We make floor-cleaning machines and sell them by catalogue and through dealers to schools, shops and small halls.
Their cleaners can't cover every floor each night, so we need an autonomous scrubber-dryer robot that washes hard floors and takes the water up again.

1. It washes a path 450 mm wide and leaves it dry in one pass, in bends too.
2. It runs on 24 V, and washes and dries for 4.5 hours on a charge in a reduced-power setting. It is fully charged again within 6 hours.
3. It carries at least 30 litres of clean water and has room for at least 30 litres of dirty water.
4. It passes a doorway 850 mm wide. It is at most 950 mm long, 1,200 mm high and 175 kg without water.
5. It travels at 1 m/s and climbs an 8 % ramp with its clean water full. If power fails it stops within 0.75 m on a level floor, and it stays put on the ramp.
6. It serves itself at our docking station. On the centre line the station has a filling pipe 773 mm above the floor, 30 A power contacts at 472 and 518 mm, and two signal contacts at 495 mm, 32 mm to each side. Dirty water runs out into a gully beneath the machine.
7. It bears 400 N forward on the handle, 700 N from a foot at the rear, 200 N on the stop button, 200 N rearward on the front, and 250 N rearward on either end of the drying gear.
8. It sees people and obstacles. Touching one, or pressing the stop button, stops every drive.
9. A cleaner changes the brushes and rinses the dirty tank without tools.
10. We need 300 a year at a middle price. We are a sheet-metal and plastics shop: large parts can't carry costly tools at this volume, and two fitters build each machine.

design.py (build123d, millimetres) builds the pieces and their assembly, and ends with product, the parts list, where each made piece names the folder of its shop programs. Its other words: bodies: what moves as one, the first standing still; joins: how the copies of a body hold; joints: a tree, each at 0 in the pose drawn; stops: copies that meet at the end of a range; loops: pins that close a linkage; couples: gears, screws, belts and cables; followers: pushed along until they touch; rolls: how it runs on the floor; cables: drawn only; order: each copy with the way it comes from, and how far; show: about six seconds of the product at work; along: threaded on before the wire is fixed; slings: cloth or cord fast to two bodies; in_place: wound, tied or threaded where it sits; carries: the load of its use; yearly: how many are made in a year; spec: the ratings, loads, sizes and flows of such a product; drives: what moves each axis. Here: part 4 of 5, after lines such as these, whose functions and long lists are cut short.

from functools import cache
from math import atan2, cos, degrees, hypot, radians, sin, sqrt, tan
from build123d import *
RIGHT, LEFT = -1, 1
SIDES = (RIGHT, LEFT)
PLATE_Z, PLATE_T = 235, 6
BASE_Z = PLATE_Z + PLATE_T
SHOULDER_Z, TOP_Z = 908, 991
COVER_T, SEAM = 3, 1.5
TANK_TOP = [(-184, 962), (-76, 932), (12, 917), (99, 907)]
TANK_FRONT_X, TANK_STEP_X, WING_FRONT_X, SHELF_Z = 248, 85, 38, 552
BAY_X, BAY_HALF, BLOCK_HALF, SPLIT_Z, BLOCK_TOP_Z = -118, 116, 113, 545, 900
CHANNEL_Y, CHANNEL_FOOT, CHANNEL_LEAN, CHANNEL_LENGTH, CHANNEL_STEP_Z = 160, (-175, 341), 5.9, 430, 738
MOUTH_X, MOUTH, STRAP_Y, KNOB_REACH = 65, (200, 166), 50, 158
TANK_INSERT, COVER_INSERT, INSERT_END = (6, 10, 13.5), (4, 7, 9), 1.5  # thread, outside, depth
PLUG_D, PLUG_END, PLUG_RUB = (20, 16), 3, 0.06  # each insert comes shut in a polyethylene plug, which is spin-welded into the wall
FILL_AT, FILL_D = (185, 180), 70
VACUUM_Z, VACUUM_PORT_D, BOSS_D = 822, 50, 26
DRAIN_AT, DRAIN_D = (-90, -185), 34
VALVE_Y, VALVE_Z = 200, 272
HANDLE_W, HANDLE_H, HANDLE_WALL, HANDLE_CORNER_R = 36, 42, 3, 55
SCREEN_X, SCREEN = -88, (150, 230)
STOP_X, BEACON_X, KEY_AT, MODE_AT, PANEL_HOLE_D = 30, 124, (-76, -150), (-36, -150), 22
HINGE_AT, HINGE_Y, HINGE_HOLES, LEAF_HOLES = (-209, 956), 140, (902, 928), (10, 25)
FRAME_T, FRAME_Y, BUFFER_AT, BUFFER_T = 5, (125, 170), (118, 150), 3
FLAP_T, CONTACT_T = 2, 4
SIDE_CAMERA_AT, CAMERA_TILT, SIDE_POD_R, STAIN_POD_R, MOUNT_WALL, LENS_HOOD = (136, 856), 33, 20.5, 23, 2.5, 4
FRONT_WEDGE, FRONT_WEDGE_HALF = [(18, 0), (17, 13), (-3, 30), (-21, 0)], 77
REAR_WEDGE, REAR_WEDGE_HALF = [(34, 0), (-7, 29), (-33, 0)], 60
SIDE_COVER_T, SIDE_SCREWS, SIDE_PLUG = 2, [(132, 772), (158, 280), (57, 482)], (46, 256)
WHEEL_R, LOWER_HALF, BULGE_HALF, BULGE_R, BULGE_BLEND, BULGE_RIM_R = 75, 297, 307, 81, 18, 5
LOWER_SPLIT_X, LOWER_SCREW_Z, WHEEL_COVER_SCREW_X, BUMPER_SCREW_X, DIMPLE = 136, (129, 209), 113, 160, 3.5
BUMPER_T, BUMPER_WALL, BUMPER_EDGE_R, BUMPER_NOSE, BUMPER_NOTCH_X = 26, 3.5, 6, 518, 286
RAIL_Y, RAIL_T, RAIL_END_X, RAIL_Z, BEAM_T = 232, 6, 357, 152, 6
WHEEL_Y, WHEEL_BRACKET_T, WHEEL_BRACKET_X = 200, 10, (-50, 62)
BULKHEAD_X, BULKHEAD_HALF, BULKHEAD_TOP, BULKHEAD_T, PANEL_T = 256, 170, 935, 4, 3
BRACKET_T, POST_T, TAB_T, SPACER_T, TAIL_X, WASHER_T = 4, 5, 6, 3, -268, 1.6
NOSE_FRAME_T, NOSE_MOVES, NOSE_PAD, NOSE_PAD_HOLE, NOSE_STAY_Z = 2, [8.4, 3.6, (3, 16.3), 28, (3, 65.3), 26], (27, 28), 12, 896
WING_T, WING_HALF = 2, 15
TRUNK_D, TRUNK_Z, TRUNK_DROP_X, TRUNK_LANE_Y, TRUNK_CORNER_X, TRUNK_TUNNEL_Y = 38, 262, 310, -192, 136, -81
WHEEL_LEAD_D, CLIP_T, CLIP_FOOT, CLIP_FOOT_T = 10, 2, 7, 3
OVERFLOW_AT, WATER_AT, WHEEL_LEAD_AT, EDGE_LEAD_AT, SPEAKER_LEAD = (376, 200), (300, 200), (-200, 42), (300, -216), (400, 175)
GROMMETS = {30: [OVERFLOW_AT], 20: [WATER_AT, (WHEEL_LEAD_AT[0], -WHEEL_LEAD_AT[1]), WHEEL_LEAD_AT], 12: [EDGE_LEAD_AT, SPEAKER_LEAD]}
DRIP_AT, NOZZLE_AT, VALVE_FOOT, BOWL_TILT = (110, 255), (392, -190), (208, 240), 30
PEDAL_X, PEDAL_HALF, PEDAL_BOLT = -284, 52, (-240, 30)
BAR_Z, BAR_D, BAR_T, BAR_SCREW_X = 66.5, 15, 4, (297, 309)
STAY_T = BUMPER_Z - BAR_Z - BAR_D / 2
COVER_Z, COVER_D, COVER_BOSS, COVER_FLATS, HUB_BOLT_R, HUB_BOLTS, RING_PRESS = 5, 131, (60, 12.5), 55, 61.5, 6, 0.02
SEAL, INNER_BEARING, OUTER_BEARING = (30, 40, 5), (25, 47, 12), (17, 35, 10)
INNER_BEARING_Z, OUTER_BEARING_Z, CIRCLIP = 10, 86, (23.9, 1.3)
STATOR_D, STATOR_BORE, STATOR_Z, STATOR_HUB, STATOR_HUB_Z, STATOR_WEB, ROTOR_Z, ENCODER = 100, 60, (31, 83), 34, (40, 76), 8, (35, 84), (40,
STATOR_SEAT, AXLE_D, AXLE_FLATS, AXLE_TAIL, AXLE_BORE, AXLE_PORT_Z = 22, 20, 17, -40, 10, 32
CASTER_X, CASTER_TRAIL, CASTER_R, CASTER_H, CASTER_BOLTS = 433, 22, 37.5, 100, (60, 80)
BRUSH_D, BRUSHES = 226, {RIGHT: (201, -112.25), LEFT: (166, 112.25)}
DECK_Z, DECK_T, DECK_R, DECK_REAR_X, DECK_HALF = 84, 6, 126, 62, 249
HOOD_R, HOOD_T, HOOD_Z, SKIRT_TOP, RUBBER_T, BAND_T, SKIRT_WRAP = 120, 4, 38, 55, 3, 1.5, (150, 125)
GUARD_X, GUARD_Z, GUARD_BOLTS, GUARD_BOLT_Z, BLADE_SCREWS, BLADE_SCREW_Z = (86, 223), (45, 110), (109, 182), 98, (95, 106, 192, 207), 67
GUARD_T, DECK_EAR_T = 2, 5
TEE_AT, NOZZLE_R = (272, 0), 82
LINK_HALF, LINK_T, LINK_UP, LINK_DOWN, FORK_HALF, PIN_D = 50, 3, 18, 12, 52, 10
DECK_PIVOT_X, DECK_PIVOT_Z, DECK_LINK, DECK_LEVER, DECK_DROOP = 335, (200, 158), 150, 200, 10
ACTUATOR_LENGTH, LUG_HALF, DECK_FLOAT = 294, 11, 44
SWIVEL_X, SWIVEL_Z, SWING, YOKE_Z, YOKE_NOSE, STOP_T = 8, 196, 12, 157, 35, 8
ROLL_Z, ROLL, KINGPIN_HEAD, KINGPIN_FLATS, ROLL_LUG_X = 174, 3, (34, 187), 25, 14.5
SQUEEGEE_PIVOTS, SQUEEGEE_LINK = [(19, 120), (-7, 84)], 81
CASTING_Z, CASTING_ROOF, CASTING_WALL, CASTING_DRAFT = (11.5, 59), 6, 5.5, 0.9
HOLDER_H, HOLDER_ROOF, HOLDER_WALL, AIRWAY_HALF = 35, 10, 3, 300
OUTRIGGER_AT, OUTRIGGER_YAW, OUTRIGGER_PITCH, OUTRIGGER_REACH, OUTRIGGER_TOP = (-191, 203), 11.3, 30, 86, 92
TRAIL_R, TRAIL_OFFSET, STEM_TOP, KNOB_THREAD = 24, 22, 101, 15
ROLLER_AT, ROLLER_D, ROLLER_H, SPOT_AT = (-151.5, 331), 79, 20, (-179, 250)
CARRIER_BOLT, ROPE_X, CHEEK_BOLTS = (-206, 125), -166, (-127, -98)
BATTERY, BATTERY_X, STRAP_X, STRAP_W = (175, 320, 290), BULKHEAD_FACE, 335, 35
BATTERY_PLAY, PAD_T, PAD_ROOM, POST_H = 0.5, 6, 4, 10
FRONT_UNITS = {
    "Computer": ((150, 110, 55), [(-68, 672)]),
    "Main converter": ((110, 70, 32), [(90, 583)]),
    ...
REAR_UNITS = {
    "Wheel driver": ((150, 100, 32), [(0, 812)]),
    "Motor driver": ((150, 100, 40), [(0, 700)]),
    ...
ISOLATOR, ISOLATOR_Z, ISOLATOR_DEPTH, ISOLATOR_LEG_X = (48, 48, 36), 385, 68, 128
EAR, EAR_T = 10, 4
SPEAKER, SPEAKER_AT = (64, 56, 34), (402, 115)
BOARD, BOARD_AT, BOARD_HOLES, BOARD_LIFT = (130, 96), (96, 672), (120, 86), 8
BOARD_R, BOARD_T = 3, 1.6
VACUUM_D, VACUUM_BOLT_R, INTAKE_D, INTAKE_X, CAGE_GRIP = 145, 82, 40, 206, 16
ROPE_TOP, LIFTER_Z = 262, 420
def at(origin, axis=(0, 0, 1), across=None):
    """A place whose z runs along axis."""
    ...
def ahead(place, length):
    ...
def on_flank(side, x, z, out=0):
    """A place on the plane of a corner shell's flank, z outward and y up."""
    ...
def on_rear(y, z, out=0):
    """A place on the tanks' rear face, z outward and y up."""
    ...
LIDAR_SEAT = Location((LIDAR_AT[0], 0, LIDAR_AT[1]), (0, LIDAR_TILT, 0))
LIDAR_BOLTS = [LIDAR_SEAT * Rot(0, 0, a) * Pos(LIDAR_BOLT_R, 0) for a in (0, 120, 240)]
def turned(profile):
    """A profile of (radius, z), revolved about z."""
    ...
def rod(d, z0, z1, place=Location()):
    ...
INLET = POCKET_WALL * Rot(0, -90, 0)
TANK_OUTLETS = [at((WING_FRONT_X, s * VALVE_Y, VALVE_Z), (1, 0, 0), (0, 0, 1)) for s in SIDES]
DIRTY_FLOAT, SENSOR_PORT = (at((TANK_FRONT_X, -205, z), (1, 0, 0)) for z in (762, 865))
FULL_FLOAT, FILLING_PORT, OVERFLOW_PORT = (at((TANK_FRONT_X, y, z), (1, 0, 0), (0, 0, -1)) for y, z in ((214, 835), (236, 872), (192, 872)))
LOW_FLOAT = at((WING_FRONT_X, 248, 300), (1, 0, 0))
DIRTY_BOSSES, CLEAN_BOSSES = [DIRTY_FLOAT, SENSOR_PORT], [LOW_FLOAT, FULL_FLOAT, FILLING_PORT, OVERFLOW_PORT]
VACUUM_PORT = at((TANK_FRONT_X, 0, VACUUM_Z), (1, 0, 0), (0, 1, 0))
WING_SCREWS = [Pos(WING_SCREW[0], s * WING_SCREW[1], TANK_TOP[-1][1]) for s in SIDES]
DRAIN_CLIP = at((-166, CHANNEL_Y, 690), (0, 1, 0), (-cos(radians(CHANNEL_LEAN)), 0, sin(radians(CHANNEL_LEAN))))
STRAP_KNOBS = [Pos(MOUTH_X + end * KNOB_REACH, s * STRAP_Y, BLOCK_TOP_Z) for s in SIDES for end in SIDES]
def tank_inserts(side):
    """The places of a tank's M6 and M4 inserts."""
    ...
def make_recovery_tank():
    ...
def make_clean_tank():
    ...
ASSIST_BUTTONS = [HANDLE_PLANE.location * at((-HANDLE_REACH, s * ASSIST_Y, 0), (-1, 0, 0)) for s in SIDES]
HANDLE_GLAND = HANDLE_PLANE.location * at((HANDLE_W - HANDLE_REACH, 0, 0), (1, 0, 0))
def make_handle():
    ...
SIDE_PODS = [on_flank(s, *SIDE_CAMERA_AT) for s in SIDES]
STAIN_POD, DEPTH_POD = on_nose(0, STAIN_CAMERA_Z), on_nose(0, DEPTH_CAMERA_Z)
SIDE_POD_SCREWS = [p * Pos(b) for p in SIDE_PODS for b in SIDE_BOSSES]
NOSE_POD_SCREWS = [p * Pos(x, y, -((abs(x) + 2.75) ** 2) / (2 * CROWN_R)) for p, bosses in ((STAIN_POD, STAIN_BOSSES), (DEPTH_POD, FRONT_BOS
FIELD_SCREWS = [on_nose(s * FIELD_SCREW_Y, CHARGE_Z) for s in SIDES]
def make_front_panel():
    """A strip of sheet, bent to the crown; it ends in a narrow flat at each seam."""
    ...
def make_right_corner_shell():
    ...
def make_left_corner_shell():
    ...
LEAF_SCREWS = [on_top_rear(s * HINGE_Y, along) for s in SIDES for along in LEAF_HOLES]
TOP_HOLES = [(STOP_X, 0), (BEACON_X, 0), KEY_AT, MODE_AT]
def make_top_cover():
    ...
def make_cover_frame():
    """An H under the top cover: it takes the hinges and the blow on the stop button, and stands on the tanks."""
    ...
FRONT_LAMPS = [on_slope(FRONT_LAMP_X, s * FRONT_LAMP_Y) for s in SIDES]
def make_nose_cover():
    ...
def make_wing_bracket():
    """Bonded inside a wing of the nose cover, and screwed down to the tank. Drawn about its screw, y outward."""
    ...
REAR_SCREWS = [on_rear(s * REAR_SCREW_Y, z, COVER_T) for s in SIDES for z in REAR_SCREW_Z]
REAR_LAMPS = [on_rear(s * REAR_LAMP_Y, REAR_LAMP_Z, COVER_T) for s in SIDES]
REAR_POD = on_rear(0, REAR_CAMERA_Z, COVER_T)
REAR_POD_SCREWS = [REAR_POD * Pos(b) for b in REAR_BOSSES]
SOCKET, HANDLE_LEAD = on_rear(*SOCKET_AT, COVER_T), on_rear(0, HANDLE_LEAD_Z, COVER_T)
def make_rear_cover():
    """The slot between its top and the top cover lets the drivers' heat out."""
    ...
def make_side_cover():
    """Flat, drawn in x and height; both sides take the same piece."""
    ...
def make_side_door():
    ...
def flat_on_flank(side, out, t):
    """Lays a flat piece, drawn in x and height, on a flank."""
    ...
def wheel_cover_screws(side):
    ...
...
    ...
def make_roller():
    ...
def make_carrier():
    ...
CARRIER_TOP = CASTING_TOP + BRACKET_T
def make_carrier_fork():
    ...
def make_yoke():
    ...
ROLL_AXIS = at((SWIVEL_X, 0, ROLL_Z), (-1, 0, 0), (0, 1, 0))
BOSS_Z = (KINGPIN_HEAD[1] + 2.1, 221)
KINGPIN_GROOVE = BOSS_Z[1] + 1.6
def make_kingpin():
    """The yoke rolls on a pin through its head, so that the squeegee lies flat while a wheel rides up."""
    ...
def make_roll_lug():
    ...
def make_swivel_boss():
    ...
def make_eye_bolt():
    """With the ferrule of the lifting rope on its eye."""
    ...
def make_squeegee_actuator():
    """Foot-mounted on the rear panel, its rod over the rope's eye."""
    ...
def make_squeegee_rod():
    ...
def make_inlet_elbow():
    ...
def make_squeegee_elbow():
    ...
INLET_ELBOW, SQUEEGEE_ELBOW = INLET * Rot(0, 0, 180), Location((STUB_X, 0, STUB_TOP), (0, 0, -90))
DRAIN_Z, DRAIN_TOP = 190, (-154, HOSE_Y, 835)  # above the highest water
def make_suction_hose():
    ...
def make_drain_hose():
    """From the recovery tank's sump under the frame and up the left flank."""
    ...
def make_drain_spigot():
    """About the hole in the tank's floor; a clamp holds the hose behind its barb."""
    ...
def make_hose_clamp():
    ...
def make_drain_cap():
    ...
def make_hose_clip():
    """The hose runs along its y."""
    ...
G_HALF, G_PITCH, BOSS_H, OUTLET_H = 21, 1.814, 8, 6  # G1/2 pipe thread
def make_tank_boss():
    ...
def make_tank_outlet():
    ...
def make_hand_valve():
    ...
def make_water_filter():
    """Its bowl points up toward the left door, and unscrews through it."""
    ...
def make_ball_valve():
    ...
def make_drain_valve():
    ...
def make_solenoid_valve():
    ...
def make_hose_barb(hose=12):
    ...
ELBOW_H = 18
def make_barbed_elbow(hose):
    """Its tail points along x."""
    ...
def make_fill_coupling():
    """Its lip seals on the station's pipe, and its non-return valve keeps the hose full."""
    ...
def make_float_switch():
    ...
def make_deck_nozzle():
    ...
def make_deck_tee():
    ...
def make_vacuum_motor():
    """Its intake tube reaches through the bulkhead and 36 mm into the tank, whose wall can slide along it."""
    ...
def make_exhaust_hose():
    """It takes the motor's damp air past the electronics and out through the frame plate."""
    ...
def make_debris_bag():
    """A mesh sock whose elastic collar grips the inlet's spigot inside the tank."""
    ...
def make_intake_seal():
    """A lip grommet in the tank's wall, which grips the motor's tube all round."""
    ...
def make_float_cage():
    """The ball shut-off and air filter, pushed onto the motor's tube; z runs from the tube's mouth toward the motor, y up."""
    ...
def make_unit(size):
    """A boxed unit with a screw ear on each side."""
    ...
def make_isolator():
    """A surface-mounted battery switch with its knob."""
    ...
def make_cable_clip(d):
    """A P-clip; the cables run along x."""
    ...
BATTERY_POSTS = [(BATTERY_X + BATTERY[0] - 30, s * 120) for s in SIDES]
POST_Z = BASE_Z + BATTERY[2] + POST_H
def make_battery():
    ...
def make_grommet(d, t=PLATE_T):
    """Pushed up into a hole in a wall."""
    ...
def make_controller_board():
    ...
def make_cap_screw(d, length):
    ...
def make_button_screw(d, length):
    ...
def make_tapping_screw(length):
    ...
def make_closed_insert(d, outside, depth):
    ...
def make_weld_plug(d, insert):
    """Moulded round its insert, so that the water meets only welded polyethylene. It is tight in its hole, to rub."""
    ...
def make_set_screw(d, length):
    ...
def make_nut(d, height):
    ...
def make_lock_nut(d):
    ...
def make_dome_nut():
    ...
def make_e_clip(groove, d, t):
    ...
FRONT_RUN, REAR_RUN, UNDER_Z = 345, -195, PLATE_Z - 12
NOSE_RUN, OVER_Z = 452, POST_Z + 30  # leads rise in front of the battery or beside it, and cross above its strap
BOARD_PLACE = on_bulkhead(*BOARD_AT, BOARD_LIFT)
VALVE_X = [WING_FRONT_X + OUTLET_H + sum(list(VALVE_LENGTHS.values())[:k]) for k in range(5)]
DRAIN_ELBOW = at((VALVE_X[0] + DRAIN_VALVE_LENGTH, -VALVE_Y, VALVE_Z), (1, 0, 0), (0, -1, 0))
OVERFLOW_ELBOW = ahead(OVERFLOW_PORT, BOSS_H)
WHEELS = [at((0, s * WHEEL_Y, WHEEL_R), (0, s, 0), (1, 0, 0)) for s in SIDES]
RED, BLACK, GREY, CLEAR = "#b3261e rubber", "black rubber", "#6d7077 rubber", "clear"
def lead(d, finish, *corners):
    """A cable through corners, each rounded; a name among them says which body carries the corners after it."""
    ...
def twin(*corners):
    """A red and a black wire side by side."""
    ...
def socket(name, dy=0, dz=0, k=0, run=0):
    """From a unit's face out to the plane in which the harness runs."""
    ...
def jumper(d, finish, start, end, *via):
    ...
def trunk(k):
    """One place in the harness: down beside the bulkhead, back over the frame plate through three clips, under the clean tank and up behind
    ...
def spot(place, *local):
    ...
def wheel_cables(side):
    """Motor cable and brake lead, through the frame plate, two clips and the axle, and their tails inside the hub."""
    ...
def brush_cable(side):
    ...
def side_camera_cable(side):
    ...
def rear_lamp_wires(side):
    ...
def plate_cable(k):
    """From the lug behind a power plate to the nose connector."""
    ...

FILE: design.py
def over_the_tanks(dz, y):
    """From the front bay past the recovery lid and over the rear bay's roof to the top cover's hinge line."""
    lane = BAY_HALF - 6.5
    return [(FRONT_RUN, 95, 880), (290, 95, 946 + dz), (235, lane, 946 + dz), (200, lane, 908 + dz), (-70, lane, 908 + dz), (-130, lane, 926 + dz), (-188, y, 926 + dz), (-196, y, 950), "top cover", (-172, y, 960)]


def from_the_top(y):
    """From the top cover's hinge line down behind the rear bay's roof."""
    return [(-172, y, 960), "frame", (-198, y, 952), (-204, y, 912), (REAR_RUN - 6, y, 850)]


TOP_UNDER = TOP_Z - 54
LIFTER_TOP = (ROPE_X + 20, 44, LIFTER_Z + 18)

# Supply rails and what hangs on them.
# 24 V battery (20 to 29.2 V), 140 Ah; 125 A main fuse 140 mm from its post; isolator behind the right door; peak 95 A on 16 mm2. All returns meet on the terminal block.
#   contactors 1 and 2, in series
#     70 A fuse -> motor driver -> brush motors (2 x 16 A) and vacuum motor (19 A)
#       the computer sets their speeds: full, or economy, with the brushes at 180 rpm and the vacuum motor at three quarters
#     40 A fuse -> wheel driver -> hub motors (2 x 18 A peak) and their brakes (2 x 0.6 A, released while fed); the encoders share the motor cables
#   charge contactor <- 40 A fuse <- charging plates, 30 A; it closes only once the signal plates find the dock
#   40 A fuse <- shrouded charging socket, 30 A; it needs no contactor, so it revives a flat battery, and its pilot forbids driving
#   20 A control fuse -> key relay, which drops 30 s after the key is turned off -> terminal block, and from there by two-core cables:
#     safety relay, 0.7 A -> the coils of contactors 1 and 2
#     controller board, 8 A -> both actuators (H-bridges, fed through the safety relay), valves, lamps, beacon and the charge contactor's coil
#     main converter 24 V 150 W -> computer, lidar interface and lidar, screen, amplifier and speaker, camera converter
#     camera converter 5 V 50 W -> five cameras (through the computer's USB hub), inertial unit, serial converter
# The safety relay watches the stop button's two contacts, each on a cable of its own, the safety edge, and the contactors' mirror contacts.
# Any of them, or the board's enable, opens both contactors and the bridges' supply: every drive stops and the brakes close.
# Commands: CAN from the computer to the wheel driver and on to the motor driver; RS-485 from the computer to the controller board.
# Inputs of the controller board: three floats, vacuum sensor, key, mode switch, assist buttons, signal plates, the socket's pilot.
# Front and rear cover unplug at the nose and tail connectors; the front cameras at the computer.
CABLES = [
    # Power
    lead(7, RED, (*BATTERY_POSTS[0], POST_Z), (*BATTERY_POSTS[0], OVER_Z), *socket("Main fuse", 14, run=-15)[::-1]),
    lead(7, RED, *socket("Main fuse", -14, run=-20), (325, -235, OVER_Z - 15), spot(ISOLATOR_SEAT, -12, 90, 18), spot(ISOLATOR_SEAT, -12, ISOLATOR[1] / 2, 18)),

    lead(7, RED, spot(ISOLATOR_SEAT, 12, ISOLATOR[1] / 2, 18), spot(ISOLATOR_SEAT, 12, 70, 18), (TRUNK_CORNER_X, -170, 450), (TRUNK_CORNER_X, -160, TRUNK_Z), *trunk(0)[3:], *socket("Main contactor", -12, 14)[::-1]),
    lead(7, BLACK, (*BATTERY_POSTS[1], POST_Z), (*BATTERY_POSTS[1], OVER_Z), *trunk(1), *socket("Terminal block", 12, 12)[::-1]),
    jumper(7, RED, socket("Main contactor", 12, 14), socket("Main contactor", -12, 14, 1)),
    jumper(7, RED, socket("Main contactor", 12, 14, 1), socket("Motor fuse", -14)),
    jumper(7, RED, socket("Motor fuse", 14), socket("Motor driver", 20, -30)),
    jumper(6, RED, socket("Main contactor", 12, 4, 1), socket("Wheel fuse", -14)),
    jumper(6, RED, socket("Wheel fuse", 14), socket("Wheel driver", 20, -30)),
    jumper(7, BLACK, socket("Terminal block", -12, 20), socket("Motor driver", -20, -30)),
    jumper(6, BLACK, socket("Terminal block", -18, 8), socket("Wheel driver", -20, -30)),
    jumper(4, RED, socket("Main contactor", -12, 4), socket("Control fuse", -14)),
    jumper(4, RED, socket("Control fuse", 14), socket("Key relay", -16, 6)),
    jumper(4, RED, socket("Key relay", 16, 6), socket("Terminal block", 4, 2)),
    jumper(6, BLACK, socket("Main converter", -30, -20), socket("Terminal block", 0, -12), *trunk(2)),
    jumper(5, BLACK, socket("supply"), socket("Terminal block", -8, -8), *trunk(3)),
    jumper(3, BLACK, socket("Terminal block", -12, -24), socket("Safety relay", -14, 32)),
    jumper(5, BLACK, socket("Main converter", -30, 20), socket("Computer", -50, -35)),
    jumper(5, BLACK, socket("Main converter", 35, 10), socket("Camera converter", -20, 5)),
    jumper(3, BLACK, socket("Main converter", 20, -22), socket("Amplifier", 2, 8)),
    jumper(4, BLACK, socket("Main converter", 35, -15), socket("Lidar interface", -15, -10)),
    jumper(4, BLACK, socket("Camera converter", 15, 10), socket("Computer", 20, -35)),
    # Charging
    plate_cable(0), plate_cable(1),
    lead(6, BLACK, *socket("Nose connector", 6, -7), (*BATTERY_POSTS[1], OVER_Z + 15), (*BATTERY_POSTS[1], POST_Z)),
    jumper(6, RED, socket("Nose connector", 6, 7), socket("Plate fuse", 14), *trunk(6)),
    jumper(6, RED, socket("Plate fuse", -14), socket("Charge contactor", 10, 8)),
    jumper(6, RED, socket("Charge contactor", -10, 8), socket("Main contactor", -12, 22)),
    *[lead(d, finish, spot(SOCKET, x, y, -34), spot(SOCKET, x, y, -52), *socket("Tail connector", -18, y, run=12)[::-1]) for d, finish, x, y in ((6, RED, -6, 8), (6, BLACK, -6, -8), (3, GREY, 8, 0))],
    jumper(6, RED, socket("Tail connector", 18, 8), socket("Socket fuse", -14)),
    jumper(6, RED, socket("Socket fuse", 14), socket("Main contactor", -18, 9)),
    jumper(6, BLACK, socket("Tail connector", 18, -8), socket("Terminal block", -16, -4)),
    *[lead(3, GREY, spot(p, 0, 0, 3), spot(p, 0, 0, 35), (NOSE_RUN, p.position.Y, OVER_Z), *socket("Nose connector", -8, 5 * s, run=20)[::-1]) for s, p in zip(SIDES, PLATE_SCREWS[5:7])],
    jumper(3, GREY, socket("Nose connector", -18, 8), socket("plates")),
    jumper(3, GREY, socket("Terminal block", 18, 24), socket("Charge contactor", 0, -14)),
    # Stop circuit
    *[lead(4, GREY, "top cover", (STOP_X, s * 6, TOP_Z - 42), (STOP_X, s * 6, TOP_UNDER + 1), (-110, y, TOP_UNDER + 1), *from_the_top(y), *socket("Safety relay", s * 8, 20, run=-6)[::-1]) for s, y in zip(SIDES, (-70, -40))],
    lead(3, GREY, (bar_path()[0] @ 0) + Vector(0, -7, BAR_Z), (300, -BAR_HALF - 7, BAR_Z), (272, -BAR_HALF, 90), (272, -255, 100), (280, -250, 140), (*EDGE_LEAD_AT, 142), (*EDGE_LEAD_AT, 270), (265, *trunk(16)[1][1:]), *trunk(16)[2:], *socket("Safety relay", -8, -20)[::-1]),
    *[jumper(4, GREY, socket("Safety relay", 14 * k, 32), socket("Main contactor", 0, -18, k)) for k in (0, 1)],
    jumper(5, BLACK, socket("safe"), socket("Safety relay", 8, -20), *trunk(7)),
    jumper(3, GREY, socket("Terminal block", 8, -24), socket("Safety relay", 0, 8)),
    lead(3, GREY, "top cover", (KEY_AT[0], KEY_AT[1] + 10, 960), (KEY_AT[0], -100, 955), *from_the_top(-100), *socket("Key relay", 0, -8, run=-6)[::-1]),
    # Commands and signals
    jumper(4, GREY, socket("Computer", -65, 20), socket("Wheel driver", -62, 10), *trunk(8)),
    jumper(4, GREY, socket("Wheel driver", 62, 10), socket("Motor driver", 62, 10)),
    jumper(4, GREY, socket("Lidar interface", 0, 12), socket("Computer", 50, -35)),
    jumper(3, GREY, socket("Inertial unit"), socket("Computer", -35, 35)),
    jumper(3, GREY, socket("Serial converter", -10), socket("Computer", -20, -35)),
    jumper(3, GREY, socket("Serial converter", 10), socket("bus")),
    jumper(3, GREY, socket("Amplifier", -10), socket("Computer", 0, -35)),
    *twin(*socket("Amplifier", 15), (*SPEAKER_LEAD, OVER_Z), (*SPEAKER_LEAD, UNDER_Z), (SPEAKER_LEAD[0], SPEAKER_AT[1] + SPEAKER[1] / 2, UNDER_Z)),
    jumper(3, GREY, socket("Vacuum sensor", 0, -8), socket("vacuum")),
    jumper(6, GREY, socket("rear bay"), socket("Terminal block", 16, -18), *trunk(9)),
    jumper(5, GREY, socket("Terminal block", 18, -6), socket("Tail connector", 8, 0)),
    *[wire for place, plug, way in ((LOW_FLOAT, "clean float", [(110, 248, 400), (300, 215, 520)]), (FULL_FLOAT, "full float", []), (DIRTY_FLOAT, "dirty float", []))
      for wire in twin(spot(place, 0, 0, BOSS_H + 8), spot(place, 0, 0, 30 if way else 110), *way, *socket(plug, run=15)[::-1])],
    # Drives and valves
    *wheel_cables(RIGHT), *wheel_cables(LEFT),
    *[brush_cable(s) for s in SIDES],
    lead(6, BLACK, (395, -43, VACUUM_Z), (395, -150, VACUUM_Z), *trunk(10), *socket("Motor driver", 0, -30)[::-1]),
    lead(4, BLACK, *socket("deck lift"), (310, 180, OVER_Z), (235, 180, 470), (235, 0, 440), "deck actuator", *[(ANCHOR_PIN[0] + x, 0, ANCHOR_PIN[1] + sum(ACTUATOR_BLOCK) / 2) for x in (97, 64)]),
    lead(4, BLACK, *socket("squeegee lift"), *trunk(11), (REAR_RUN, 60, 470), (ROPE_X + 20, 44, 475), LIFTER_TOP),
    *[lead(3, BLACK, (x, s * VALVE_Y, VALVE_Z + h), (x, s * VALVE_Y, 430), (300, s * 195, OVER_Z), *socket("valves")[::-1]) for x, s, h in ((VALVE_X[2] + 25, LEFT, 62), (VALVE_FOOT[0], LEFT, 50), (VALVE_X[0] + 29, RIGHT, 62))],
    # Cameras, lamps and controls
    *[side_camera_cable(s) for s in SIDES],
    lead(3, GREY, spot(STAIN_POD, 0, -4, 9), spot(STAIN_POD, 0, 0, -45), (420, -70, 850), *socket("Computer", 40, 35, run=20)[::-1]),
    lead(3, GREY, spot(DEPTH_POD, 0, -1.5, 9), spot(DEPTH_POD, 0, 1, -35), (420, -70, 790), *socket("Computer", 55, 35, run=20)[::-1]),
    lead(3, GREY, spot(REAR_POD, 0, -10, 7), spot(REAR_POD, 0, -6, -20), *socket("Tail connector", -4, 9, run=-6)[::-1]),
    jumper(3, GREY, socket("Computer", -65, 0), socket("Tail connector", 4, 9), *trunk(17)),
    lead(6, GREY, LIDAR_SEAT.position, spot(LIDAR_SEAT, 0, 0, -70), (400, 100, 870), *socket("Lidar interface", 18, 0, run=30)[::-1]),
    *[wire for s, p in zip(SIDES, FRONT_LAMPS) for wire in twin(spot(p, 0, 0, -12), spot(p, 0, 0, -40), (375, p.position.Y * 1.3, 800), *socket("lamps", s * 5, -s * 2)[::-1])],
    *rear_lamp_wires(RIGHT), *rear_lamp_wires(LEFT),
    lead(3, BLACK, LAMP_FLOOR.position, spot(LAMP_FLOOR, 0, 0, -26), (NOSE_RUN, -20, 440), (NOSE_RUN, -68, OVER_Z), *socket("Nose connector", -18, -2, run=20)[::-1]),
    jumper(3, BLACK, socket("Nose connector", -18, -10), socket("light")),
    lead(5, GREY, *socket("Computer", 65, 20), *over_the_tanks(6, 30), (SCREEN_X - 30, 30, 945), (SCREEN_X - 30, 30, TOP_Z - 24)),
    lead(5, GREY, *socket("top cover"), *over_the_tanks(0, 60), (-110, 60, TOP_UNDER + 6), (BEACON_X - 30, 40, TOP_UNDER + 6), (BEACON_X, 0, TOP_UNDER + 8), (BEACON_X, 0, TOP_Z - 24)),
    *twin("top cover", (BEACON_X, -10, 971), (BEACON_X - 20, -60, 960), (MODE_AT[0] + 30, MODE_AT[1], 960), (MODE_AT[0] + 10, MODE_AT[1], 960)),
    *twin("top cover", (MODE_AT[0] - 10, MODE_AT[1], 960), (KEY_AT[0] + 10, KEY_AT[1], 960)),
    *[wire for p in ASSIST_BUTTONS for wire in twin(spot(p, 0, 0, -20), spot(p, 0, 0, -25), spot(HANDLE_GLAND, 0, 0, -16), spot(HANDLE_GLAND, 0, 0, 16), spot(HANDLE_LEAD, 0, 0, 24), spot(HANDLE_LEAD, 0, 0, -12), *from_the_top(0)[3:], *socket("Tail connector", 0, -2, run=-6)[::-1])],
    # Water: solenoid valve to the deck, tee to the brushes, filling, overflow, emptying; the vacuum sensor's tube
    lead(14, CLEAR, (VALVE_X[4] + 12, VALVE_Y, VALVE_Z), (WATER_AT[0] + 2, VALVE_Y, VALVE_Z), (WATER_AT[0] + 2, VALVE_Y, 170), (340, 100, 125), "deck", (345, 0, DECK_TOP + 10), (TEE_AT[0] + 22, 0, DECK_TOP + 10)),
    *[lead(9, CLEAR, "deck", (TEE_AT[0], s * 22, DECK_TOP + 10), (TEE_AT[0], s * 58, DECK_TOP + 10), (TEE_AT[0] + 8, s * 80, DECK_TOP + 50), (x, y, DECK_TOP + 56), (x, y, DECK_TOP + 14)) for s, (x, y) in zip(SIDES, NOZZLES)],
    lead(16, CLEAR, spot(COUPLING, 0, 0, -22), spot(COUPLING, 0, 0, -70), (395, 70, 745), (372, 160, 775), (345, 236, 872), spot(FILLING_PORT, 0, 0, BOSS_H + 12)),
    lead(24, CLEAR, spot(OVERFLOW_ELBOW, 19, 0, ELBOW_H), spot(OVERFLOW_ELBOW, 250, 0, ELBOW_H), (*OVERFLOW_AT, 450), (*OVERFLOW_AT, PLATE_Z - 40)),
    lead(16, CLEAR, spot(DRAIN_ELBOW, 19, 0, ELBOW_H), spot(DRAIN_ELBOW, 68, 0, ELBOW_H), (290, -245, 300), (*NOZZLE_AT, 345), (*NOZZLE_AT, BASE_Z + 12)),
    lead(6, CLEAR, spot(SENSOR_PORT, 0, 0, BOSS_H + 12), spot(SENSOR_PORT, 0, 0, 75), *socket("Vacuum sensor", 0, 8, run=-20)[::-1]),
    # The wire rope that lifts the squeegee
    lead(3, "steel", "squeegee", (ROPE_X, 0, CARRIER_TOP + 31), "squeegee rod", (ROPE_X, 0, ROPE_TOP - 8)),
]


# ---------------------------------------------------------------- assembly


def times(shape, places):
    return [place * shape for place in places]


def under(places, out=0):
    """The same places, turned over and moved down by out."""
    return [ahead(place * Rot(180, 0, 0), out) for place in places]


def over(places, out):
    return [ahead(place, out) for place in places]


def unit_places(name):
    seat = on_bulkhead if name in FRONT_UNITS else on_rear_panel
    return [seat(*p) for p in (FRONT_UNITS | REAR_UNITS)[name][1]]


def units(name):
    return times(make_unit((FRONT_UNITS | REAR_UNITS)[name][0]), unit_places(name))


def pivot(point, y):
    return at((point[0], y, point[1]), (0, 1 if y > 0 else -1, 0), (1, 0, 0))


def pin_place(point):
    """A pin's head is on the right."""
    return at((point[0], 0, point[1]), (0, 1, 0), (1, 0, 0))


def link_place(point, droop=0):
    return Location((point[0], 0, point[1]), (0, -droop, 0))


CASTER = Pos(CASTER_X, 0)
SPINDLES = [Location((*BRUSHES[s], 0), (0, 0, 180)) for s in SIDES]
DECK_PIVOTS = [(DECK_PIVOT_X, z) for z in DECK_PIVOT_Z]
PIVOTS = [DECK_PIVOTS[0], DECK_PINS[0], DECK_PIVOTS[1], DECK_PINS[1], SQUEEGEE_PIVOTS[0], CARRIER_PINS[0], SQUEEGEE_PIVOTS[1], CARRIER_PINS[1]]
PINS = [(pin_place(p), "pivot") for p in PIVOTS] + [(pin_place(LEVER_PIN), "lever"), (pin_place(ANCHOR_PIN), "anchor"), (ROLL_AXIS, "roll")]
ROLL_BUSHES = [at((SWIVEL_X + s * KINGPIN_FLATS / 2, 0, ROLL_Z), (s, 0, 0)) for s in SIDES]
ROUND_CAMERAS = [p * SIDE_LENS for p in SIDE_PODS] + [STAIN_POD * STAIN_LENS]
DEPTH_CAMERAS = [DEPTH_POD * wedge_face(FRONT_WEDGE), REAR_POD * wedge_face(REAR_WEDGE)]
SLEEVE_H = ROLLER_H - 2.5
TOP_DEVICES = [Pos(x, y, TOP_Z) for x, y in TOP_HOLES]
VALVES = [at((x, VALVE_Y, VALVE_Z), (1, 0, 0), (0, 0, 1)) for x in VALVE_X]
DRAIN_CLAMP = at((DRAIN_AT[0], DRAIN_AT[1] + 25, DRAIN_Z), (0, 1, 0), (0, 0, -1))
NOSE_INSIDE = COVER_T + NOSE_FRAME_T
VACUUM = on_bulkhead(0, VACUUM_Z)
GUARD_SCREWS = [pivot((x, GUARD_BOLT_Z), s * (DECK_HALF + GUARD_T)) for s in SIDES for x in GUARD_BOLTS]
BAR_BRACKETS = [BAR_SEATS[0], BAR_SEATS[1] * Rot(0, 0, 180)]
LID = Pos(MOUTH_X, 0, BLOCK_TOP_Z + LID_GAP)
LID_STRAPS = [Pos(MOUTH_X, s * STRAP_Y, BLOCK_TOP_Z) for s in SIDES]

if __name__ == "__main__":
    assembly = Compound(children=[
        Pos(0, 0, PLATE_Z) * make_frame_plate(),  # Frame plate-1
        *times(make_rail(), [upright(s * (RAIL_Y - RAIL_T), RAIL_T) for s in SIDES]),  # Rail
        *times(make_wheel_bracket(), [upright(s * (WHEEL_Y - WHEEL_BRACKET_T), WHEEL_BRACKET_T) for s in SIDES]),  # Wheel bracket
        Pos(0, 0, SWIVEL_Z) * make_swivel_beam(),  # Swivel beam-1
        Pos(SWIVEL_X, 0) * make_swivel_boss(),  # Swivel boss-1
        crosswise(RAIL_END_X - BEAM_T) * make_link_beam(),  # Link beam-1
        *times(make_link_cheek(), [upright(s * FORK_HALF, BRACKET_T) for s in SIDES]),  # Link cheek
        make_caster_bracket(),  # Caster bracket-1
        *times(make_cover_tab(), [Pos(x, 0) * upright(s * (LOWER_HALF - inside - TAB_T), TAB_T) for x, inside in ((WHEEL_COVER_SCREW_X, DIMPLE + COVER_T), (BUMPER_SCREW_X, BUMPER_T)) for s in SIDES]),  # Cover tab
        crosswise(TAIL_X) * make_tail_rail(),  # Tail rail-1
        make_bulkhead(),  # Bulkhead-1
        *times(make_lift_hanger(), [upright(s * LUG_HALF, BRACKET_T) for s in SIDES]),  # Lift hanger
        Pos(0, 0, SHELF_Z - BRACKET_T) * make_shelf(),  # Shelf-1
        *times(make_side_post(), [flat_on_flank(s, -COVER_T - POST_T, POST_T) for s in SIDES]),  # Side post
        Pos(0, 0, BASE_Z) * crosswise(BATTERY_STOP_X) * make_battery_stop(),  # Battery stop-1
        ISOLATOR_SEAT * make_isolator_bracket(),  # Isolator bracket-1
        *times(make_nose_pad(), NOSE_PERCHES + NOSE_FEET),  # Nose pad
        Pos(*OVERFLOW_AT, PLATE_Z) * make_grommet(30),  # Overflow grommet-1
        *times(make_grommet(20), [Pos(x, y, PLATE_Z) for x, y in GROMMETS[20]]),  # Plate grommet
        *times(make_grommet(12), [Pos(x, y, PLATE_Z) for x, y in GROMMETS[12]]),  # Lead grommet
        *times(make_cable_clip(TRUNK_D), TRUNK_CLIPS),  # Trunk clip
        *times(make_cable_clip(WHEEL_LEAD_D), LEAD_CLIPS),  # Lead clip
        *times(make_cap_screw(5, 8), TRUNK_CLIP_SCREWS + LEAD_CLIP_SCREWS),  # Harness screw
        make_pedal(),  # Pedal-1
        *times(make_cap_screw(6, 10), under([Pos(x, y, PLATE_Z) for x, y in both(*PEDAL_BOLT)], BRACKET_T)),  # Pedal screw
        *times(make_axle(), WHEELS),  # Axle
        *times(ring(21, 37, 0, 3), under(WHEELS, WHEEL_BRACKET_T)),  # Axle washer
        *times(make_lock_nut(AXLE_D), under(WHEELS, WHEEL_BRACKET_T + 3)),  # Axle nut
        *times(make_hub_cover(), WHEELS),  # Hub cover
        *times(make_shaft_seal(), over(WHEELS, COVER_Z)),  # Shaft seal
        *times(make_inner_ring(*INNER_BEARING), over(WHEELS, INNER_BEARING_Z)),  # Cover bearing inner ring
        *times(make_outer_ring(*INNER_BEARING), over(WHEELS, INNER_BEARING_Z)),  # Cover bearing outer ring
        *times(make_inner_ring(*OUTER_BEARING), over(WHEELS, OUTER_BEARING_Z)),  # Shell bearing inner ring
        *times(make_outer_ring(*OUTER_BEARING), over(WHEELS, OUTER_BEARING_Z)),  # Shell bearing outer ring
        *times(make_circlip(), over(WHEELS, CIRCLIP_Z + 0.05)),  # Circlip
        *times(make_stator(), WHEELS),  # Stator
        *times(make_rotor(), WHEELS),  # Rotor
        *times(make_brake(), WHEELS),  # Brake
        *times(make_brake_disc(), WHEELS),  # Brake disc
        *times(make_cap_screw(4, 16), over([w * p for w in WHEELS for p in BRAKE_BOLTS], STATOR_WEB)),  # Brake screw
        *times(make_encoder_ring(), WHEELS),  # Encoder ring
        *times(make_encoder_head(), WHEELS),  # Encoder head
        *times(make_hub_shell(), WHEELS),  # Hub shell
        *times(make_tyre(), WHEELS),  # Tyre
        *times(make_button_screw(4, 12), under([w * p for w in WHEELS for p in HUB_BOLT_PLACES], -COVER_Z)),  # Hub screw
        CASTER * make_caster_plate(),  # Caster plate-1
        CASTER * make_caster_fork(),  # Caster fork-1
        CASTER * wheel_axis(CASTER_TRAIL, CASTER_R) * make_caster_wheel(),  # Caster wheel-1
        *times(make_button_screw(8, 20), under([Pos(x, y, CASTER_H) for x, y in CASTER_HOLES], 4)),  # Caster screw
        *times(make_lock_nut(8), [Pos(x, y, CASTER_H + BRACKET_T) for x, y in CASTER_HOLES]),  # Caster nut
        Pos(0, 0, DECK_Z) * make_deck_plate(),  # Deck plate-1
        *times(make_deck_cheek(), [upright(s * FORK_HALF, BRACKET_T) for s in SIDES]),  # Deck cheek
        *times(make_deck_ear(), [upright(s * (DECK_HALF - DECK_EAR_T), DECK_EAR_T) for s in SIDES]),  # Deck ear
        make_hood(),  # Hood-1
        make_front_skirt(),  # Front skirt-1
        make_skirt_band(),  # Skirt band-1
        *times(make_button_screw(4, 10), skirt_screws(HOOD_R + HOOD_T + RUBBER_T + BAND_T)),  # Skirt screw
        *times(make_blade_guard(), [upright(s * DECK_HALF, GUARD_T) for s in SIDES]),  # Blade guard
        *times(make_side_blade(), [upright(s * (DECK_HALF - RUBBER_T), RUBBER_T) for s in SIDES]),  # Side blade
        *times(make_blade_strip(), [upright(s * (DECK_HALF - RUBBER_T - BRACKET_T), BRACKET_T) for s in SIDES]),  # Blade strip
        *times(make_button_screw(4, 10), [pivot(p, s * (DECK_HALF + GUARD_T)) for s in SIDES for p in BLADE_HOLES]),  # Blade screw
        *times(make_button_screw(5, 8), GUARD_SCREWS),  # Guard screw
        *times(make_brush_motor(), over(SPINDLES, DECK_TOP)),  # Brush motor
        *times(make_brush_shaft(), SPINDLES),  # Brush shaft
        *times(make_cap_screw(6, 14), [Pos(x, y, DECK_TOP + 8) for x, y in MOTOR_BOLTS]),  # Motor screw
        *times(make_brush_hub(), SPINDLES),  # Brush hub
        *times(make_set_screw(5, 8), [s * HUB_SET_SCREW for s in SPINDLES]),  # Hub set screw
        *times(turned([(0, 0), (3.7, 0), (4.04, 2), (4.04, 11), (4, 11), (4, 19), (3.4, 20), (0, 20)]), over([s * p for s in SPINDLES for p in DRIVE_PINS], -12)),  # Drive pin
        *times(rod(20, 0, 5), over([s * p for s in SPINDLES for p in MAGNETS], -5)),  # Brush magnet
        *times(make_brush(), SPINDLES),  # Brush

        Pos(*TEE_AT, DECK_TOP) * make_deck_tee(),  # Deck tee-1
        Pos(*TEE_SCREW, DECK_TOP + 4) * make_cap_screw(5, 10),  # Tee screw-1
        *times(make_deck_nozzle(), [Pos(x, y, DECK_TOP) for x, y in NOZZLES]),  # Deck nozzle
        link_place(DECK_PIVOTS[0], DECK_DROOP) * make_deck_lever(),  # Deck lever-1
        link_place(DECK_PIVOTS[1], DECK_DROOP) * make_deck_link(),  # Deck link-1
        *times(make_squeegee_link(), [link_place(p) for p in SQUEEGEE_PIVOTS]),  # Squeegee link
        *times(make_bush(PIN_D, PIN_D + 2, 5, 18, 1.5), [pivot(p, s * LINK_HALF) for p in PIVOTS for s in SIDES] + ROLL_BUSHES),  # Link bush
        *times(make_pin("pivot"), [pin_place(p) for p in PIVOTS]),  # Pivot pin
        pin_place(LEVER_PIN) * make_pin("lever"),  # Lever pin-1
        pin_place(ANCHOR_PIN) * make_pin("anchor"),  # Anchor pin-1
        ROLL_AXIS * make_pin("roll"),  # Roll pin-1
        *times(make_e_clip(8, 16, 1), [ahead(p, PIN_GRIPS[kind] / 2 + PIN_PLAY + 0.05) for p, kind in PINS]),  # Pin clip
        link_place(ANCHOR_PIN) * make_deck_actuator(),  # Deck actuator-1
        link_place(LEVER_PIN) * make_deck_rod(),  # Deck rod-1
        *times(make_bush(20, 23, 15, 30, 1.5), [Pos(SWIVEL_X, 0, BOSS_Z[1]), Location((SWIVEL_X, 0, BOSS_Z[0]), (180, 0, 0))]),  # Swivel bush
        crosswise(SWING_STOP_X) * make_swing_stop(),  # Swing stop-1
        make_yoke(),  # Yoke-1
        *times(make_roll_lug(), [crosswise(SWIVEL_X + x) for x in (-ROLL_LUG_X - BRACKET_T, ROLL_LUG_X)]),  # Roll lug
        Pos(SWIVEL_X, 0) * make_kingpin(),  # Kingpin-1
        Pos(SWIVEL_X, 0, KINGPIN_GROOVE + 0.05) * make_e_clip(15, 29, 1.5),  # Kingpin clip-1
        make_squeegee_body(),  # Squeegee body-1
        make_rear_blade(),  # Rear blade-1
        make_front_blade(),  # Front blade-1
        Pos(0, 0, HOLDER_TOP - HOLDER_H) * make_blade_holder(),  # Blade holder-1
        *times(make_outrigger(), OUTRIGGERS),  # Outrigger
        *times(make_cap_screw(6, 30), under(OUTRIGGER_BOLTS, LAND_T + HOLDER_ROOF + WASHER_T)),  # Outrigger bolt
        *times(ring(6.4, 12, 0, WASHER_T), over(OUTRIGGER_BOLTS, BRACKET_T) + over(ROLLERS, SLEEVE_H) + under(OUTRIGGER_BOLTS, LAND_T + HOLDER_ROOF)),  # Washer
        *times(make_dome_nut(), over(OUTRIGGER_BOLTS, BRACKET_T + WASHER_T) + over(ROLLERS, SLEEVE_H + WASHER_T)),  # Dome nut
        *times(make_trail_stem(), TRAIL_AXES),  # Trail stem
        *times(make_trail_fork(), TRAIL_AXES),  # Trail fork
        *times(make_trail_wheel(), [p * wheel_axis(TRAIL_OFFSET, TRAIL_R) for p in TRAIL_AXES]),  # Trail wheel
        *times(make_nut(8, 6.8), under(TRAIL_AXES, BRACKET_T - OUTRIGGER_TOP)),  # Stem nut
        *times(make_star_knob(), over(TRAIL_AXES, OUTRIGGER_TOP)),  # Star knob
        *times(make_cap_screw(6, 30), under(ROLLERS, CASTING_ROOF)),  # Roller bolt
        *times(ring(6.2, 10, 0, SLEEVE_H), ROLLERS),  # Roller sleeve
        *times(make_roller(), over(ROLLERS, 0.3)),  # Roller
        Pos(0, 0, CASTING_TOP) * make_carrier(),  # Carrier-1
        *times(make_button_screw(6, 12), [Pos(x, y, CARRIER_TOP) for x, y in both(*CARRIER_BOLT)]),  # Carrier screw
        make_carrier_fork(),  # Carrier fork-1
        *times(make_button_screw(8, 20), [Pos(x, 0, CARRIER_TOP + PANEL_T) for x in CHEEK_BOLTS]),  # Fork bolt
        *times(make_lock_nut(8), under([Pos(x, 0, CASTING_TOP) for x in CHEEK_BOLTS])),  # Fork nut
        Location((ROPE_X, 0, CASTING_TOP), (180, 0, 0)) * make_lock_nut(6),  # Eye nut-1
        Pos(ROPE_X, 0, CARRIER_TOP) * make_eye_bolt(),  # Eye bolt-1
        SQUEEGEE_ELBOW * make_squeegee_elbow(),  # Squeegee elbow-1
        make_squeegee_actuator(),  # Squeegee actuator-1
        Pos(ROPE_X, 0, ROPE_TOP) * make_squeegee_rod(),  # Squeegee rod-1
        make_recovery_tank(),  # Recovery tank-1
        make_clean_tank(),  # Clean tank-1
        *times(make_weld_plug(PLUG_D[0], TANK_INSERT), tank_inserts(RIGHT)[0] + tank_inserts(LEFT)[0]),  # Tank plug
        *times(make_closed_insert(*TANK_INSERT), tank_inserts(RIGHT)[0] + tank_inserts(LEFT)[0]),  # Tank insert
        *times(make_weld_plug(PLUG_D[1], COVER_INSERT), tank_inserts(RIGHT)[1] + tank_inserts(LEFT)[1]),  # Cover plug
        *times(make_closed_insert(*COVER_INSERT), tank_inserts(RIGHT)[1] + tank_inserts(LEFT)[1]),  # Cover insert
        *times(make_cap_screw(6, 16), [ahead(p, PLATE_T if k < 3 else BRACKET_T) for s in SIDES for k, p in enumerate(tank_inserts(s)[0][:4])]),  # Tank screw
        *times(make_tank_boss(), DIRTY_BOSSES + CLEAN_BOSSES),  # Tank boss
        *times(make_tank_outlet(), TANK_OUTLETS),  # Tank outlet
        *times(make_float_switch(), over([DIRTY_FLOAT, LOW_FLOAT, FULL_FLOAT], BOSS_H)),  # Float switch
        *times(make_hose_barb(), [VALVES[4], Pos(*NOZZLE_AT, BASE_Z)]),  # Hose barb
        ahead(SENSOR_PORT, BOSS_H) * make_hose_barb(4),  # Sensor barb-1
        OVERFLOW_ELBOW * make_barbed_elbow(19),  # Overflow elbow-1
        DRAIN_ELBOW * make_barbed_elbow(12),  # Drain elbow-1
        ahead(FILLING_PORT, BOSS_H) * make_hose_barb(),  # Check valve-1
        VALVES[0] * make_hand_valve(),  # Hand valve-1
        VALVES[1] * make_water_filter(),  # Water filter-1
        VALVES[2] * make_ball_valve(),  # Ball valve-1
        ahead(TANK_OUTLETS[0], OUTLET_H) * make_drain_valve(),  # Drain valve-1
        VALVES[3] * make_solenoid_valve(),  # Solenoid valve-1
        Pos(*VALVE_FOOT, BASE_Z + 4) * make_cap_screw(6, 10),  # Valve screw-1
        ahead(VACUUM_PORT, INTAKE_X - TANK_FRONT_X) * make_float_cage(),  # Float cage-1
        VACUUM_PORT * make_intake_seal(),  # Intake seal-1
        VACUUM * make_vacuum_motor(),  # Vacuum motor-1
        *times(make_cap_screw(4, 10), [on_bulkhead(*p, POST_T) for p in VACUUM_BOLTS + LIDAR_FEET]),  # Bulkhead screw
        make_exhaust_hose(),  # Exhaust hose-1
        INLET_ELBOW * make_inlet_elbow(),  # Inlet elbow-1
        INLET * make_debris_bag(),  # Debris bag-1
        make_suction_hose(),  # Suction hose-1
        Pos(*DRAIN_AT, BASE_Z) * make_drain_spigot(),  # Drain spigot-1
        make_drain_hose(),  # Drain hose-1
        DRAIN_CLAMP * make_hose_clamp(),  # Hose clamp-1
        Location(DRAIN_TOP, (0, CHANNEL_LEAN, 0)) * make_drain_cap(),  # Drain cap-1
        DRAIN_CLIP * make_hose_clip(),  # Hose clip-1
        ahead(DRAIN_CLIP, 2) * make_button_screw(4, 10),  # Clip screw-1
        Pos(*FILL_AT, TANK_TOP[-1][1]) * make_fill_cap(),  # Fill cap-1
        LID * make_recovery_lid(),  # Recovery lid-1
        ahead(LID, -LID_SEAL_T) * make_lid_seal(),  # Lid seal-1
        *times(make_lid_stop(), [LID * p for p in LID_STOPS]),  # Lid stop
        *times(make_strap_knob(), STRAP_KNOBS),  # Strap knob
        *times(make_lid_strap(), LID_STRAPS),  # Lid strap
        make_handle(),  # Handle-1
        *times(make_assist_button(), ASSIST_BUTTONS),  # Assist button
        *times(make_grommet(8, HANDLE_WALL), under([HANDLE_GLAND, HANDLE_LEAD])),  # Handle grommet
        Pos(0, 0, BASE_Z) * make_battery(),  # Battery-1
        Pos(STRAP_X, 0, BASE_Z + BATTERY[2] + PAD_ROOM - PAD_T) * make_battery_pad(),  # Battery pad-1
        make_battery_strap(),  # Battery strap-1
        *times(make_cap_screw(6, 10), [Pos(x, y, BASE_Z + PANEL_T) for x, y in STRAP_BOLTS]),  # Strap screw
        make_rear_panel(),  # Rear panel-1
        *times(ring(6.4, 14, 0, SPACER_T), [on_rear_panel(*p, -BRACKET_T - SPACER_T) for p in PANEL_BOLTS]),  # Panel spacer
        *times(make_cap_screw(6, 16), [on_rear_panel(*p) for p in PANEL_BOLTS]),  # Panel screw
        *units("Computer"),  # Computer
        *units("Main converter"),  # Main converter
        *units("Camera converter"),  # Camera converter
        *units("Lidar interface"),  # Lidar interface
        *units("Inertial unit"),  # Inertial unit
        *units("Serial converter"),  # Serial converter
        *units("Amplifier"),  # Amplifier
        Location((*SPEAKER_AT, PLATE_Z), (180, 0, 0)) * make_unit(SPEAKER),  # Speaker-1
        *times(make_cap_screw(4, 8), under([Pos(x, y, PLATE_Z) for x, y in SPEAKER_SCREWS], EAR_T)),  # Speaker screw
        *units("Vacuum sensor"),  # Vacuum sensor
        *units("Wheel driver"),  # Wheel driver
        *units("Motor driver"),  # Motor driver
        *units("Main contactor"),  # Main contactor
        *units("Charge contactor"),  # Charge contactor
        *units("Main fuse"),  # Main fuse
        *units("Motor fuse"),  # Motor fuse
        *units("Wheel fuse"),  # Wheel fuse
        *units("Control fuse"),  # Control fuse
        *units("Plate fuse"),  # Plate fuse
        *units("Socket fuse"),  # Socket fuse
        *units("Key relay"),  # Key relay
        *units("Safety relay"),  # Safety relay
        *units("Nose connector"),  # Nose connector
        *units("Tail connector"),  # Tail connector
        ISOLATOR_SEAT * make_isolator(),  # Isolator-1
        *times(make_cap_screw(4, 8), over([ISOLATOR_SEAT * p for p in ISOLATOR_EARS], EAR_T)),  # Isolator screw
        *units("Terminal block"),  # Terminal block
        *times(make_cap_screw(4, 8), [on_bulkhead(*p, EAR_T) for p in unit_ears(FRONT_UNITS)]),  # Front unit screw
        *times(make_cap_screw(4, 8), [on_rear_panel(*p, EAR_T) for p in unit_ears(REAR_UNITS) + LIFTER_EARS]),  # Rear unit screw
        *times(ring(3, 4.2, 0, BULKHEAD_T + BOARD_LIFT), [on_bulkhead(*p, -BULKHEAD_T) for p in BOARD_POSTS]),  # Board standoff
        BOARD_PLACE * make_controller_board(),  # Controller board-1
        *times(make_cap_screw(3, 8), [on_bulkhead(*p, BOARD_LIFT + BOARD_T) for p in BOARD_POSTS]),  # Board screw
        make_lidar_bracket(),  # Lidar bracket-1
        make_nose_cover(),  # Nose cover-1
        *times(make_wing_bracket(), [WING_SCREWS[0] * Rot(0, 0, 180), WING_SCREWS[1]]),  # Wing bracket
        *times(make_button_screw(4, 10), over(WING_SCREWS, WING_T)),  # Wing screw
        *times(make_front_indicator(), FRONT_LAMPS),  # Front indicator
        LIDAR_SEAT * make_lidar_base(),  # Lidar base-1
        LIDAR_SEAT * make_lidar_window(),  # Lidar window-1
        LIDAR_SEAT * make_lidar_cap(),  # Lidar cap-1
        *times(make_cap_screw(5, 16), under(LIDAR_BOLTS, COVER_T + POST_T)),  # Lidar screw
        make_bumper(),  # Bumper-1
        *times(ring(5, 6, -8, 0), BUMPER_INSERTS),  # Bumper insert
        *times(ring(6.4, 12, 0, WASHER_T), BUMPER_SCREWS),  # Bumper washer
        *times(make_button_screw(6, 12), over(BUMPER_SCREWS, WASHER_T)),  # Bumper screw
        *times(make_button_screw(5, 12), over(BUMPER_INSERTS[:2], PLATE_T)),  # Bumper top screw
        make_bumper_bar(),  # Bumper bar-1
        Pos(0, 0, BAR_Z) * make_safety_edge(),  # Safety edge-1
        *times(make_bar_bracket(), BAR_BRACKETS),  # Bar bracket
        *times(make_bar_stay(), BAR_STAYS),  # Bar stay
        *times(make_button_screw(5, 12), over(BUMPER_INSERTS[2:4], BRACKET_T) + over(BUMPER_INSERTS[4:], STAY_T)),  # Bracket screw
        *times(make_button_screw(4, 8), BAR_SCREWS),  # Bar screw
        make_right_wheel_cover(),  # Right wheel cover-1
        make_left_wheel_cover(),  # Left wheel cover-1
        *times(make_cover_lug(), COVER_LUGS),  # Cover lug
        *times(ring(5.3, 10, 0, 1), under(COVER_LUGS)),  # Lug washer
        *times(make_cap_screw(5, 16), under(COVER_LUGS, 1)),  # Lug screw
        *times(make_button_screw(6, 10), wheel_cover_screws(RIGHT) + wheel_cover_screws(LEFT)),  # Wheel cover screw
        make_nose_frame(),  # Nose frame-1
        *times(make_nose_stay(), over(NOSE_PERCHES, TAB_T)),  # Nose stay
        *times(make_cap_screw(6, 10), over(NOSE_PERCHES, TAB_T + BRACKET_T)),  # Stay screw
        *times(make_cap_screw(6, 12), under(NOSE_FEET, PLATE_T)),  # Foot screw
        make_front_panel(),  # Front panel-1
        make_right_corner_shell(),  # Right corner shell-1
        make_left_corner_shell(),  # Left corner shell-1
        *times(make_button_screw(4, 12), FIELD_SCREWS),  # Field screw
        *times(make_lock_nut(4), under(FIELD_SCREWS, NOSE_INSIDE)),  # Field nut
        *times(make_side_camera_mount(), SIDE_PODS),  # Side camera mount
        STAIN_POD * make_stain_camera_mount(),  # Stain camera mount-1
        DEPTH_POD * make_front_camera_mount(),  # Front camera mount-1
        REAR_POD * make_rear_camera_mount(),  # Rear camera mount-1
        *times(make_round_camera(), over(ROUND_CAMERAS, -MOUNT_WALL)),  # Round camera
        *times(make_depth_camera(), over(DEPTH_CAMERAS, -MOUNT_WALL)),  # Depth camera
        *times(make_tapping_screw(9.5), under(SIDE_POD_SCREWS + REAR_POD_SCREWS, COVER_T)),  # Mount screw
        *times(make_tapping_screw(13), under(NOSE_POD_SCREWS, NOSE_INSIDE)),  # Nose mount screw
        make_fill_port(),  # Fill port-1
        COUPLING * make_fill_coupling(),  # Fill coupling-1
        ahead(COUPLING, -MOUNT_WALL - 6) * make_nut(G_HALF, 6),  # Coupling nut-1
        FLAP * make_fill_flap(),  # Fill flap-1
        make_light_housing(),  # Light housing-1
        LAMP_FLOOR * make_fill_light(),  # Fill light-1
        make_charge_carrier(),  # Charge carrier-1
        *times(make_tapping_screw(9.5), over(LAMP_SCREWS, 4)),  # Light screw
        *times(make_power_plate(), POWER_PLATES),  # Power plate
        *times(make_signal_plate(), SIGNAL_PLATES),  # Signal plate
        *times(make_cap_screw(3, 6), PLATE_SCREWS),  # Plate screw
        *times(rod(5, 0, 20), over(TERMINALS, -CONTACT_T)),  # Terminal stud
        *times(ring(*SLEEVE[:2], 0, SLEEVE[2]), TERMINALS),  # Terminal sleeve
        *times(make_cable_lug(), over(TERMINALS, SLEEVE[2])),  # Cable lug
        *times(make_lock_nut(5), over(TERMINALS, SLEEVE[2] + LUG_PALM)),  # Terminal nut
        *times(make_side_cover(), [flat_on_flank(s, 0, SIDE_COVER_T) for s in SIDES]),  # Side cover

        *times(ring(5.3, 10, 0, COVER_T), [on_flank(s, *SIDE_SCREWS[2], -COVER_T) for s in SIDES]),  # Side spacer
        *times(make_button_screw(5, 10), [on_flank(s, *p, SIDE_COVER_T) for s in SIDES for p in SIDE_SCREWS]),  # Side screw
        *times(turned([(0, -3), (4.1, -3), (4.1, 0), (6.5, 0), (6, 1), (0, 1.2)]), [on_flank(s, *SIDE_PLUG, SIDE_COVER_T) for s in SIDES]),  # Blanking plug
        *times(rod(10, 0, COVER_T), [on_flank(s, *p, -COVER_T) for s in SIDES for p in DOOR_MAGNETS]),  # Door magnet
        *times(make_side_door(), [flat_on_flank(s, 0, SIDE_COVER_T) for s in SIDES]),  # Side door
        make_rear_cover(),  # Rear cover-1
        *times(make_button_screw(4, 10), REAR_SCREWS),  # Rear cover screw
        *times(make_rear_indicator(), REAR_LAMPS),  # Rear indicator
        SOCKET * make_charge_socket(),  # Charge socket-1
        ahead(SOCKET, -COVER_T - 6) * make_nut(40, 6),  # Socket nut-1
        *times(make_hinge_leaf(), [Pos(0, s * HINGE_Y) for s in SIDES]),  # Hinge leaf
        *times(make_hinge_flap(), [Pos(0, s * HINGE_Y) for s in SIDES]),  # Hinge flap
        *times(make_button_screw(4, 10), [on_rear(s * HINGE_Y, z, 3) for s in SIDES for z in HINGE_HOLES]),  # Leaf screw
        *times(make_button_screw(4, 12), LEAF_SCREWS),  # Flap screw
        make_top_cover(),  # Top cover-1
        make_cover_frame(),  # Cover frame-1
        *times(make_cover_buffer(), [Pos(x, y, TANK_TOP[-1][1]) for x, y in both(*BUFFER_AT)]),  # Cover buffer
        Pos(SCREEN_X, 0, TOP_Z) * make_screen(),  # Screen-1
        TOP_DEVICES[0] * make_stop_button(),  # Stop button-1
        TOP_DEVICES[0] * make_stop_button_head(),  # Stop button head-1
        TOP_DEVICES[1] * make_beacon_base(),  # Beacon base-1
        TOP_DEVICES[1] * make_beacon(),  # Beacon-1
        TOP_DEVICES[2] * make_panel_switch(),  # Key switch-1
        TOP_DEVICES[3] * make_panel_switch(),  # Mode switch-1
        *times(make_nut(22, 5), [ahead(p, FRAME_T * (k != 1)) for k, p in enumerate(under(TOP_DEVICES, COVER_T))]),  # Panel nut
    ])


# ---------------------------------------------------------------- product

BODY, BODY_PAINT, BLACK_PAINT, GREY_PAINT = "#4a4d57 plastic", "#4a4d57 paint", "#1d1e22 paint", "#b9bbbe paint"
BLACK_PLASTIC, RED_RUBBER, DARK, STEEL = "#1d1e22 plastic", "#a5161f rubber", "blackened steel", "mild steel S235"
UP, DOWN, FRONT, REAR, Y = (0, 0, 1), (0, 0, -1), (1, 0, 0), (-1, 0, 0), {RIGHT: (0, -1, 0), LEFT: (0, 1, 0)}
HANDS = {RIGHT: (1, "right"), LEFT: (2, "left")}


def each(name, last, first=1):
    return [f"{name}-{k}" for k in range(first, last + 1)]


def copy(k, *names):
    return [f"{name}-{k}" for name in names]


def made(material, finish, *names, **more):
    return {name: {"folder": name.lower().replace(" ", "_"), "material": material, "finish": finish, **more} for name in names}


def standard(size, *names, **more):
    return {name: {"bought": size, **more} for name in names}


def bought(what, material, finish, grams, *threads, **more):
    return {"bought": what, "material": material, "finish": finish, "grams": grams, **({"threads": list(threads)} if threads else {}), **more}


def xyz(point):
    return [round(v, 3) + 0 for v in point]


def thread(male, d, pitch, length, place=Location()):
    """From a place down its z."""
    return {"male": male, "d": d, "pitch": pitch, "from": xyz(place.position), "to": xyz(ahead(place, -length).position)}


def pipe_threads(length, union=False):
    return thread(not union, G_HALF, G_PITCH, 10, Pos(0, 0, 10 * union)), thread(False, G_HALF, G_PITCH, 12, Pos(0, 0, length))


def hinge(name, on, moves, point, axis, limits=None, **more):
    point = (point[0], 0, point[1]) if len(xyz(point)) == 2 else point
    return {"name": name, "type": "hinge", "on": on, "moves": moves, "at": xyz(point), "axis": list(axis), **({"range": list(limits)} if limits else {}), **more}


def slide(name, on, moves, point, limits, **more):
    return {"name": name, "type": "slide", "on": on, "moves": moves, "at": xyz(point), "axis": list(UP), "range": list(limits), **more}


def loop(first, second, point):
    return {"between": [first, second], "at": xyz((point[0], 0, point[1])), "axis": list(Y[LEFT])}


def joined(how, base, *others):
    return [[other, base, how] for other in others]


def put(names, way=None, travel=60):
    """A step; way is a direction, or a list of moves from the place outward."""
    names = [names] if isinstance(names, str) else names
    if way is None:
        return {"put": names}
    return {"put": names, "path": [xyz(move) for move in way]} if isinstance(way, list) else {"put": names, "from": xyz(way), "travel": travel}


def axis_of(place):
    return tuple(xyz(Plane(place).z_dir))
